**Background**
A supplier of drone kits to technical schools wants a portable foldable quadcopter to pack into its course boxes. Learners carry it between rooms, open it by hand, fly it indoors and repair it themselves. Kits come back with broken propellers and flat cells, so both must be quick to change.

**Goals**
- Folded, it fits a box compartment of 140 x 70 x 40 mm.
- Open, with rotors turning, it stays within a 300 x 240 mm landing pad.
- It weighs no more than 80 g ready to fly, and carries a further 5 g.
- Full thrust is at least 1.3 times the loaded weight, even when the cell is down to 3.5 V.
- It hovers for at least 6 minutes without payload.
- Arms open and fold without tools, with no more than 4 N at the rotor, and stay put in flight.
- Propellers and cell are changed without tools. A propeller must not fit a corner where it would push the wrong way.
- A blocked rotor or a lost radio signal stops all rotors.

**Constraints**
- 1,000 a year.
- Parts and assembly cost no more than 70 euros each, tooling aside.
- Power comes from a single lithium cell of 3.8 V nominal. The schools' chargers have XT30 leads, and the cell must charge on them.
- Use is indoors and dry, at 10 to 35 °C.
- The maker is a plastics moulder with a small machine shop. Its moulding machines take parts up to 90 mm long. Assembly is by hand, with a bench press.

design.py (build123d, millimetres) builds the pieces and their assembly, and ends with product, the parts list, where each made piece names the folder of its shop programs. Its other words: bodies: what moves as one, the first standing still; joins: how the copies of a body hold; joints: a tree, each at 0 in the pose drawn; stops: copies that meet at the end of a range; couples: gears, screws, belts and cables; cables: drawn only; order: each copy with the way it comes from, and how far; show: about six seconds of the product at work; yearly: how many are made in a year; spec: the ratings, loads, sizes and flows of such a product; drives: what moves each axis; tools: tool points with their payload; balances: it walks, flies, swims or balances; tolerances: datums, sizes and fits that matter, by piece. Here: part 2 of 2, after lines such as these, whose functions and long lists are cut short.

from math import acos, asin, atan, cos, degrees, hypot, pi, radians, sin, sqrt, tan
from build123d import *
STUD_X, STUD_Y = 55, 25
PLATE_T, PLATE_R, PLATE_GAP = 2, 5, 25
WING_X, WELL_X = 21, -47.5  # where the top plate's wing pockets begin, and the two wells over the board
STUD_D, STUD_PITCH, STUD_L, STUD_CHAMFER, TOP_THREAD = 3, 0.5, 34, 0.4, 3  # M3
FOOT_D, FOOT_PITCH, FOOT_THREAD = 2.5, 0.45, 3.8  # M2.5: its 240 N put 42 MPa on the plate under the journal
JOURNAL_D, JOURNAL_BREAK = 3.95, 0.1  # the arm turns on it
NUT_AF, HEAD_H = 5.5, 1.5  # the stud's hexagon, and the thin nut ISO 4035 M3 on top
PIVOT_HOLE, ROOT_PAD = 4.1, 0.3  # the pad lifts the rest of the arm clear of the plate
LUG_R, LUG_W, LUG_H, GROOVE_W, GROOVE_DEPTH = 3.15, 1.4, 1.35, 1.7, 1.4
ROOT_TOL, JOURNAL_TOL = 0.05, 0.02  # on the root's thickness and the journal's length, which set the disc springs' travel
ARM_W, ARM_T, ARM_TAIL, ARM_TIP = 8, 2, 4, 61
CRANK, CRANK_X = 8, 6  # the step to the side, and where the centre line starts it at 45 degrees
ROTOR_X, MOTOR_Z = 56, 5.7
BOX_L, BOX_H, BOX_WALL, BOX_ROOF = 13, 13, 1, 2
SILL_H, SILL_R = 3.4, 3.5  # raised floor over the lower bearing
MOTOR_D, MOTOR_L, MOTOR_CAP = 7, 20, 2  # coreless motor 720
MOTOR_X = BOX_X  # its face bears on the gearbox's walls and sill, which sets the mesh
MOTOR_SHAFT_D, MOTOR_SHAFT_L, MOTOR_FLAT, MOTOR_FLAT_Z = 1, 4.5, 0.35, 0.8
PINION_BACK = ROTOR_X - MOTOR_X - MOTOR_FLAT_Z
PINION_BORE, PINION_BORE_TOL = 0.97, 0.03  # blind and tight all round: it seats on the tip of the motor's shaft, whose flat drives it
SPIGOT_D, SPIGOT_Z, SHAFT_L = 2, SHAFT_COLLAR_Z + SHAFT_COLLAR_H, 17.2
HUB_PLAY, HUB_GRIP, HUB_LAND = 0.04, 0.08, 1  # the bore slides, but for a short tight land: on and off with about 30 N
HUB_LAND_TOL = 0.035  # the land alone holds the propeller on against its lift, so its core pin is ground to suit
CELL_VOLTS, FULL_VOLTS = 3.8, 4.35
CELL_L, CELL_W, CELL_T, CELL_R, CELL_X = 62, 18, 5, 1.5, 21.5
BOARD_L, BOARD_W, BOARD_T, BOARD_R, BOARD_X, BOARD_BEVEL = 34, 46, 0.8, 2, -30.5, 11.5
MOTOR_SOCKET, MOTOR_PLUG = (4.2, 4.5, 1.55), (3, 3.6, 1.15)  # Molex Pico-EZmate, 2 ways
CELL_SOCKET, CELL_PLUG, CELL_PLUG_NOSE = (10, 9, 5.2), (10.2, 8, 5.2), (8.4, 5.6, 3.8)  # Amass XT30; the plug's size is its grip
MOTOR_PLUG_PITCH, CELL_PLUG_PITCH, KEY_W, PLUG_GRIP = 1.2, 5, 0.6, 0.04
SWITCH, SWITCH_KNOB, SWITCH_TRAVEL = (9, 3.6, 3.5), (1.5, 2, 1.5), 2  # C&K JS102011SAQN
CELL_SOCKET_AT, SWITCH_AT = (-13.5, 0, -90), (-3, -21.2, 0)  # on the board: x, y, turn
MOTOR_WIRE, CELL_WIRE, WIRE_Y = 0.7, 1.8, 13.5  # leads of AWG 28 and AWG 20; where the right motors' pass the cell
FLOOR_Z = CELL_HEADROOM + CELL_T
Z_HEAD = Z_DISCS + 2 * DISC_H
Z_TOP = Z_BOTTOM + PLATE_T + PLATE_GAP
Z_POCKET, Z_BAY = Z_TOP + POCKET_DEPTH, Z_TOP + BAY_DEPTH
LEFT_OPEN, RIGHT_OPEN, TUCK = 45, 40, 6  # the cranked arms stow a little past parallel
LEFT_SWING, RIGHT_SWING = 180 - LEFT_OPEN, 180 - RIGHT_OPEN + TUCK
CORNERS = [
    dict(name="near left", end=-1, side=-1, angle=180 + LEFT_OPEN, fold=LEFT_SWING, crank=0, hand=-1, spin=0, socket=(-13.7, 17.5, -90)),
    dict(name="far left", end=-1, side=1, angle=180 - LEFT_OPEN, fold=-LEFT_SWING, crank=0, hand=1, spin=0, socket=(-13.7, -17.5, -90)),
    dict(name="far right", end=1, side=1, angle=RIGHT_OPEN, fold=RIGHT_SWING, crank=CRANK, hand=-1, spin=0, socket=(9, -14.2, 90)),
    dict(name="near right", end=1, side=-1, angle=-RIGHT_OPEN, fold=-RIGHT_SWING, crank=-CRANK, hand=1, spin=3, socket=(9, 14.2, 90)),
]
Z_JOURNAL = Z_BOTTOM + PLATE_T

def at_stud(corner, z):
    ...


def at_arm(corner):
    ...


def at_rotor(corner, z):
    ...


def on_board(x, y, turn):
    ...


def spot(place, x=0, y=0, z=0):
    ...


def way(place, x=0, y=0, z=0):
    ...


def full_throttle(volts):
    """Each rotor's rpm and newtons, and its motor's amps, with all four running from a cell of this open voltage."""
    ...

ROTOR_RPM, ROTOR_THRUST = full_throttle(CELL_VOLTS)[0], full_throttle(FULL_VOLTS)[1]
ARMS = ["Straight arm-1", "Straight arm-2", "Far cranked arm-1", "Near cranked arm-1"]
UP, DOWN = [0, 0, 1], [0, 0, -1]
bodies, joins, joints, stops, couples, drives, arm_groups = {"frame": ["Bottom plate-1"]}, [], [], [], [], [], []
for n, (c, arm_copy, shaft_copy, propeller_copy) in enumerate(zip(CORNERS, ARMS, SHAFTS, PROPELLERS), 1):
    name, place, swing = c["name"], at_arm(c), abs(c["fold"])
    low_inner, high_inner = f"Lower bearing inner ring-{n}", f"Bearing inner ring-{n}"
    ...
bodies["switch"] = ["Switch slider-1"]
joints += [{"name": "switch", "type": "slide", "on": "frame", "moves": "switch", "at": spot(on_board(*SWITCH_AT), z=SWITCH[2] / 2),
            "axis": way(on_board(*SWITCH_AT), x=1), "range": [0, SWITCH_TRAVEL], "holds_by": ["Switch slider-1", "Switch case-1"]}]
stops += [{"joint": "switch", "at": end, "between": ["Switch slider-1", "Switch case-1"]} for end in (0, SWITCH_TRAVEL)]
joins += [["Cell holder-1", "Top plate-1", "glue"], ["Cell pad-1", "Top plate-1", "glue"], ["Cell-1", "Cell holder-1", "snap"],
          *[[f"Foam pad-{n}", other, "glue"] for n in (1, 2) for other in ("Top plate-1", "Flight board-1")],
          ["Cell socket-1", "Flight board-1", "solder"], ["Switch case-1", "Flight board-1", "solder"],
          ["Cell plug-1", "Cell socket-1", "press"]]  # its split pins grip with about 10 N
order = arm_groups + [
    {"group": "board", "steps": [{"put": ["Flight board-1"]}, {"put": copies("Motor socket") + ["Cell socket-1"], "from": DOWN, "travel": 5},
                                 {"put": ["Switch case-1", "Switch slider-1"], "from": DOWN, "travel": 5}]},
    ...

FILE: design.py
def motor_lead(corner, pole):
    """One of a motor's two leads. It is tacked with silicone to the arm and under the top plate, which relieves
    motor and plug; between the two it rises freely beside the stud, with slack to wind round it as the arm swings.
    The white lead is the motor's plus: it is crimped to pin 1 for a clockwise rotor, and to pin 2 for an anticlockwise one."""
    place, body, crank = at_arm(corner), f"{corner['name']} arm", corner["crank"]
    end, side, swing = corner["end"], corner["side"], 1 if corner["fold"] > 0 else -1
    apart, lying = pole * (MOTOR_WIRE + 0.1) / 2, ARM_T + MOTOR_WIRE / 2 + 0.05
    inward, overhead = way(place, x=-1), Z_TOP - MOTOR_WIRE / 2 - 0.05
    through = [[body, spot(place, MOTOR_X - MOTOR_L, crank + 3 * apart, MOTOR_Z), inward],
               [body, spot(place, 20, crank + apart, lying), inward]]
    if crank:
        slant = Pos(CRANK_X + 5, 5 * swing, lying) * Rot(0, 0, 45 * swing)
        through += [[body, spot(place * slant, y=apart), way(place * slant, x=-1)]]
    else:
        through += [[body, spot(place, 11, apart, lying), inward]]
    riser = place * Rot(0, 0, 55 * swing)
    head = at_stud(corner, Z_TOP - (9 if crank else 11)) * Rot(0, 0, corner["angle"] + corner["fold"] + (25 if crank else 60) * swing)
    through += [[body, spot(riser, 6, apart, 7), UP], ["frame", spot(head, 6, apart), UP]]
    plug = on_board(*corner["socket"])
    mouth = spot(plug, pole * MOTOR_PLUG_PITCH / 2, -MOTOR_SOCKET[1] / 2, MOTOR_SOCKET[2] - MOTOR_PLUG[2] / 2)
    if end > 0:
        through += [["frame", [STUD_X - 10, side * (STUD_Y - 8) - apart, overhead], [-1, 0, 0]]]
        through += [["frame", [x, side * WIRE_Y - apart, overhead], [-1, 0, 0]] for x in (WING_X + 8, -7)]
    through += [["frame", mouth, way(plug, y=1)]]
    return {"d": MOTOR_WIRE, "finish": "white plastic" if pole * corner["hand"] > 0 else "light grey plastic", "through": through}


def cell_lead(pole):
    """One of the cell's two leads: along the middle, between the stowed blades, and up in a loop into the plug, whose sides stay free."""
    plug = on_board(*CELL_SOCKET_AT)
    x, y, z = spot(plug, pole * CELL_PLUG_PITCH / 2, -CELL_SOCKET[1] / 2 - CELL_PLUG[1], CELL_SOCKET[2] / 2)
    bend = 3.2 * CELL_WIRE
    return {"d": CELL_WIRE, "finish": "red rubber" if y > 0 else "black rubber", "through": [
        ["frame", [CELL_X - CELL_L / 2, y / 2, Z_BAY - FLOOR_Z + CELL_WIRE / 2], [-1, 0, 0]],
        ["frame", [BOARD_X, y / 2, z - bend], [-3, 0, -1]],
        ["frame", [x, y, z - 2 * bend], [-1, 0, 0]],
        ["frame", [x - bend, y, z - bend], UP],
        ["frame", [x, y, z], [1, 0, 0]]]}


# Rails: VBAT, 3.8 V from the cell (30 A) through AWG 20 leads, the XT30 plug J1 (15 A, made for daily use) and the 12 A fuse F1;
#        3.4 A in hover, 7.9 A at full thrust, and 10 A at most, with all four motors at their limit.
#        3.0 V, 40 mA through the switch SW1 and the regulator U4, for the controller U1, the motion sensor U2, the radio U3 and U5 to U8.
# Motors: near left J2, Q1, R17 and U5, far left J3, Q2, R18 and U6, far right J4, Q3, R19 and U7, near right J5, Q4, R20 and U8.
#        Each has two AWG 28 leads, a 3 A plug, and a 5 A low-side transistor with a freewheel diode, a shunt and its amplifier.
#        All four sockets have VBAT on pin 1. The controller ramps the duty from zero, reads each current in every period
#        and holds it to 2.5 A; a motor that stays there 0.3 s is blocked, and all stop.
# Stop: SW1, at the far edge, takes the controller's supply, and pull-downs then hold all four transistors off; so does a lost radio.
# The cell is charged in place or outside, through its own plug, on a hobby charger. There are no brakes or encoders.
cables = [motor_lead(c, pole) for c in CORNERS for pole in (-1, 1)] + [cell_lead(pole) for pole in (-1, 1)]

LEFT, RIGHT = CORNERS[:2], CORNERS[2:]
show = [
    {"move": {"switch": SWITCH_TRAVEL}, "seconds": 0.2},
    {"light": True, "seconds": 0.2},
    {"move": {f"{c['name']} rotor": 1440 - c["spin"] + (TUCK if c["crank"] else 0) for c in CORNERS}, "seconds": 2},
    {"move": {f"{c['name']} fold": RIGHT_SWING for c in RIGHT}, "seconds": 0.9},
    {"move": {f"{c['name']} fold": LEFT_SWING for c in LEFT}, "seconds": 0.9},
    {"move": {f"{c['name']} fold": 0 for c in LEFT}, "seconds": 0.7},
    {"move": {f"{c['name']} fold": 0 for c in RIGHT}, "seconds": 0.7},
    {"move": {f"{c['name']} rotor": 2880 for c in CORNERS}, "seconds": 1.5},
]

WHITE = "white plastic"
MOTOR = "coreless DC motor 720, 7 x 20 mm, 3.7 V, 18000 rpm/V, 0.5 ohm, 2.1 A, flatted 1 mm shaft"
UPPER_BEARING, LOWER_BEARING = "ball bearing 682, 2 x 5 x 1.5", "ball bearing 691X, 1.5 x 5 x 2"
SLIDE_SWITCH = "slide switch C&K JS102011SAQN with detent, 6 V 0.3 A"

product = {
    "name": "Portable foldable quadcopter",
    "yearly": 1000,
    "pieces": {
        # The laminate has white melamine faces; its cut edges and pockets are left as routed
        "Bottom plate": {"folder": "bottom_plate", "material": "phenolic laminate", "finish": WHITE},
        "Top plate": {"folder": "top_plate", "material": "phenolic laminate", "finish": WHITE},
        "Stud": {"folder": "stud", "material": "aluminium 7075-T6", "finish": "aluminium", "threads": [
            {"male": True, "d": d, "pitch": pitch, "from": [0, 0, z0], "to": [0, 0, z1]}
            for d, pitch, z0, z1 in ((FOOT_D, FOOT_PITCH, 0, FOOT_THREAD), (STUD_D, STUD_PITCH, STUD_L, STUD_L - TOP_THREAD))]},
        "Straight arm": {"folder": "straight_arm", "material": "PA6-GF30", "finish": WHITE},
        "Far cranked arm": {"folder": "far_cranked_arm", "material": "PA6-GF30", "finish": WHITE},
        "Near cranked arm": {"folder": "near_cranked_arm", "material": "PA6-GF30", "finish": WHITE},
        "Pinion": {"folder": "pinion", "material": "PA6", "finish": "#b4c0d8 plastic"},
        "Bevel wheel": {"folder": "bevel_wheel", "material": "acetal (POM)", "finish": "grey plastic"},
        "Rotor shaft": {"folder": "rotor_shaft", "material": "stainless steel 303", "finish": "stainless steel"},
        "Twin-flat rotor shaft": {"folder": "twin_flat_rotor_shaft", "material": "stainless steel 303", "finish": "stainless steel"},
        "CCW propeller": {"folder": "ccw_propeller", "material": "PA6", "finish": WHITE},
        "CW propeller": {"folder": "cw_propeller", "material": "PA6", "finish": WHITE},
        "Cell holder": {"folder": "cell_holder", "material": "ABS", "finish": WHITE},
        "Flight board": {"folder": "flight_board", "material": "FR4", "finish": "green plastic"},
        "Nut": {"bought": "ISO4032 M2.5"},
        "Cap nut": {"bought": "ISO4035 M3"},
        "Spring washer": {"bought": "disc spring washer DIN 2093 C 8, 8 x 4.2 x 0.2, 0.45 free", "material": "spring steel", "finish": "zinc steel", "grams": 0.057},
        "Shim": {"bought": "shim washer DIN 988 4 x 8 x 0.2", "material": "stainless steel 304", "finish": "stainless steel", "grams": 0.06},
        "E-clip": {"bought": "E-clip DIN 6799 size 1.2", "material": "spring steel", "finish": "blackened steel", "grams": 0.01},
        "Motor can": {"bought": MOTOR, "material": "steel", "finish": "chrome", "grams": 3.2},
        "Motor shaft": {"bought": MOTOR, "material": "steel", "finish": "stainless steel", "grams": 0.14},
        **{piece: {"bought": bearing, "material": "bearing steel 100Cr6", "finish": "stainless steel", "grams": grams}
           for piece, bearing, grams in (("Bearing inner ring", UPPER_BEARING, 0.04), ("Bearing outer ring", UPPER_BEARING, 0.08),
                                         ("Lower bearing inner ring", LOWER_BEARING, 0.05), ("Lower bearing outer ring", LOWER_BEARING, 0.13))},
        "Cell": {"bought": "lithium polymer cell 3.8 V 500 mAh 60C, 62 x 18 x 5, with 15 A protection circuit and its thermistor",
                 "material": "aluminium", "finish": "aluminium", "grams": 12.5},
        "Cell pad": {"bought": "adhesive foam pad with a slip film, 20 x 12 x 1.8", "material": "foam", "finish": "grey plastic", "grams": 0.1},
        "Foam pad": {"bought": "double-sided adhesive foam pad 18 x 8.5 x 3", "material": "foam", "finish": "grey plastic", "grams": 0.1},
        "Motor socket": {"bought": "Molex Pico-EZmate 78171-0002 socket, 2 ways, 3 A", "material": "PA6", "finish": "black plastic", "grams": 0.04},
        "Motor plug": {"bought": "Molex Pico-EZmate 78172-0002 plug, 2 ways, 3 A", "material": "PA6", "finish": WHITE, "grams": 0.03},
        "Cell socket": {"bought": "Amass XT30PW-M socket, 2 ways, 15 A, 30 A peak", "material": "PA6", "finish": "yellow plastic", "grams": 1.2},
        "Cell plug": {"bought": "Amass XT30U-F plug, 2 ways, 15 A, 30 A peak", "material": "PA6", "finish": "yellow plastic", "grams": 0.9},
        "Switch case": {"bought": SLIDE_SWITCH, "material": "PA6", "finish": "nickel", "grams": 0.25},
        "Switch slider": {"bought": SLIDE_SWITCH, "material": "PA6", "finish": "black plastic", "grams": 0.03},
    },
    "bodies": bodies,
    "joins": joins,
    "joints": joints,
    "stops": stops,
    "couples": couples,
    "drives": drives,
    "tools": [{"on": "Top plate-1", "at": [0, 0, Z_TOP + PLATE_T], "payload_kg": 0.005}],
    "balances": True,
    "cables": cables,
    "order": order,
    "show": show,
    "tolerances": {
        **{piece: {"features": [{"at": [0, 0, round(z, 2)], "d": d, "size": [-tolerance, tolerance]}]}
           for piece, z, d, tolerance in (("Pinion", PINION_BACK - MOTOR_SHAFT_L / 2, PINION_BORE, PINION_BORE_TOL),
                                          *[(f"{hand} propeller", SHAFT_L - BOX_H - HUB_LAND, SPIGOT_D - HUB_GRIP, HUB_LAND_TOL) for hand in ("CW", "CCW")])},
        **{piece: {"datums": [[0, LUG_R, -ROOT_PAD]], "features": [{"at": [0, LUG_R, ARM_T], "place": ROOT_TOL}]}
           for piece in ("Straight arm", "Far cranked arm", "Near cranked arm")},
        "Stud": {"datums": [[round((FOOT_D + JOURNAL_D) / 4, 2), 0, Z_JOURNAL]],
                 "features": [{"at": [round((JOURNAL_D + NUT_AF) / 4, 2), 0, round(Z_HEAD, 2)], "place": JOURNAL_TOL}]}},
    "spec": {
        "grams": 72,
        "volts": CELL_VOLTS, "watts": round(4 * CELL_VOLTS * full_throttle(CELL_VOLTS)[2]),
        "loads": [{"on": arm_copy, "newtons": round(ROTOR_THRUST, 2), "way": UP, "at": spot(at_rotor(c, SILL_H))} for c, arm_copy in zip(CORNERS, ARMS)],
    },
}
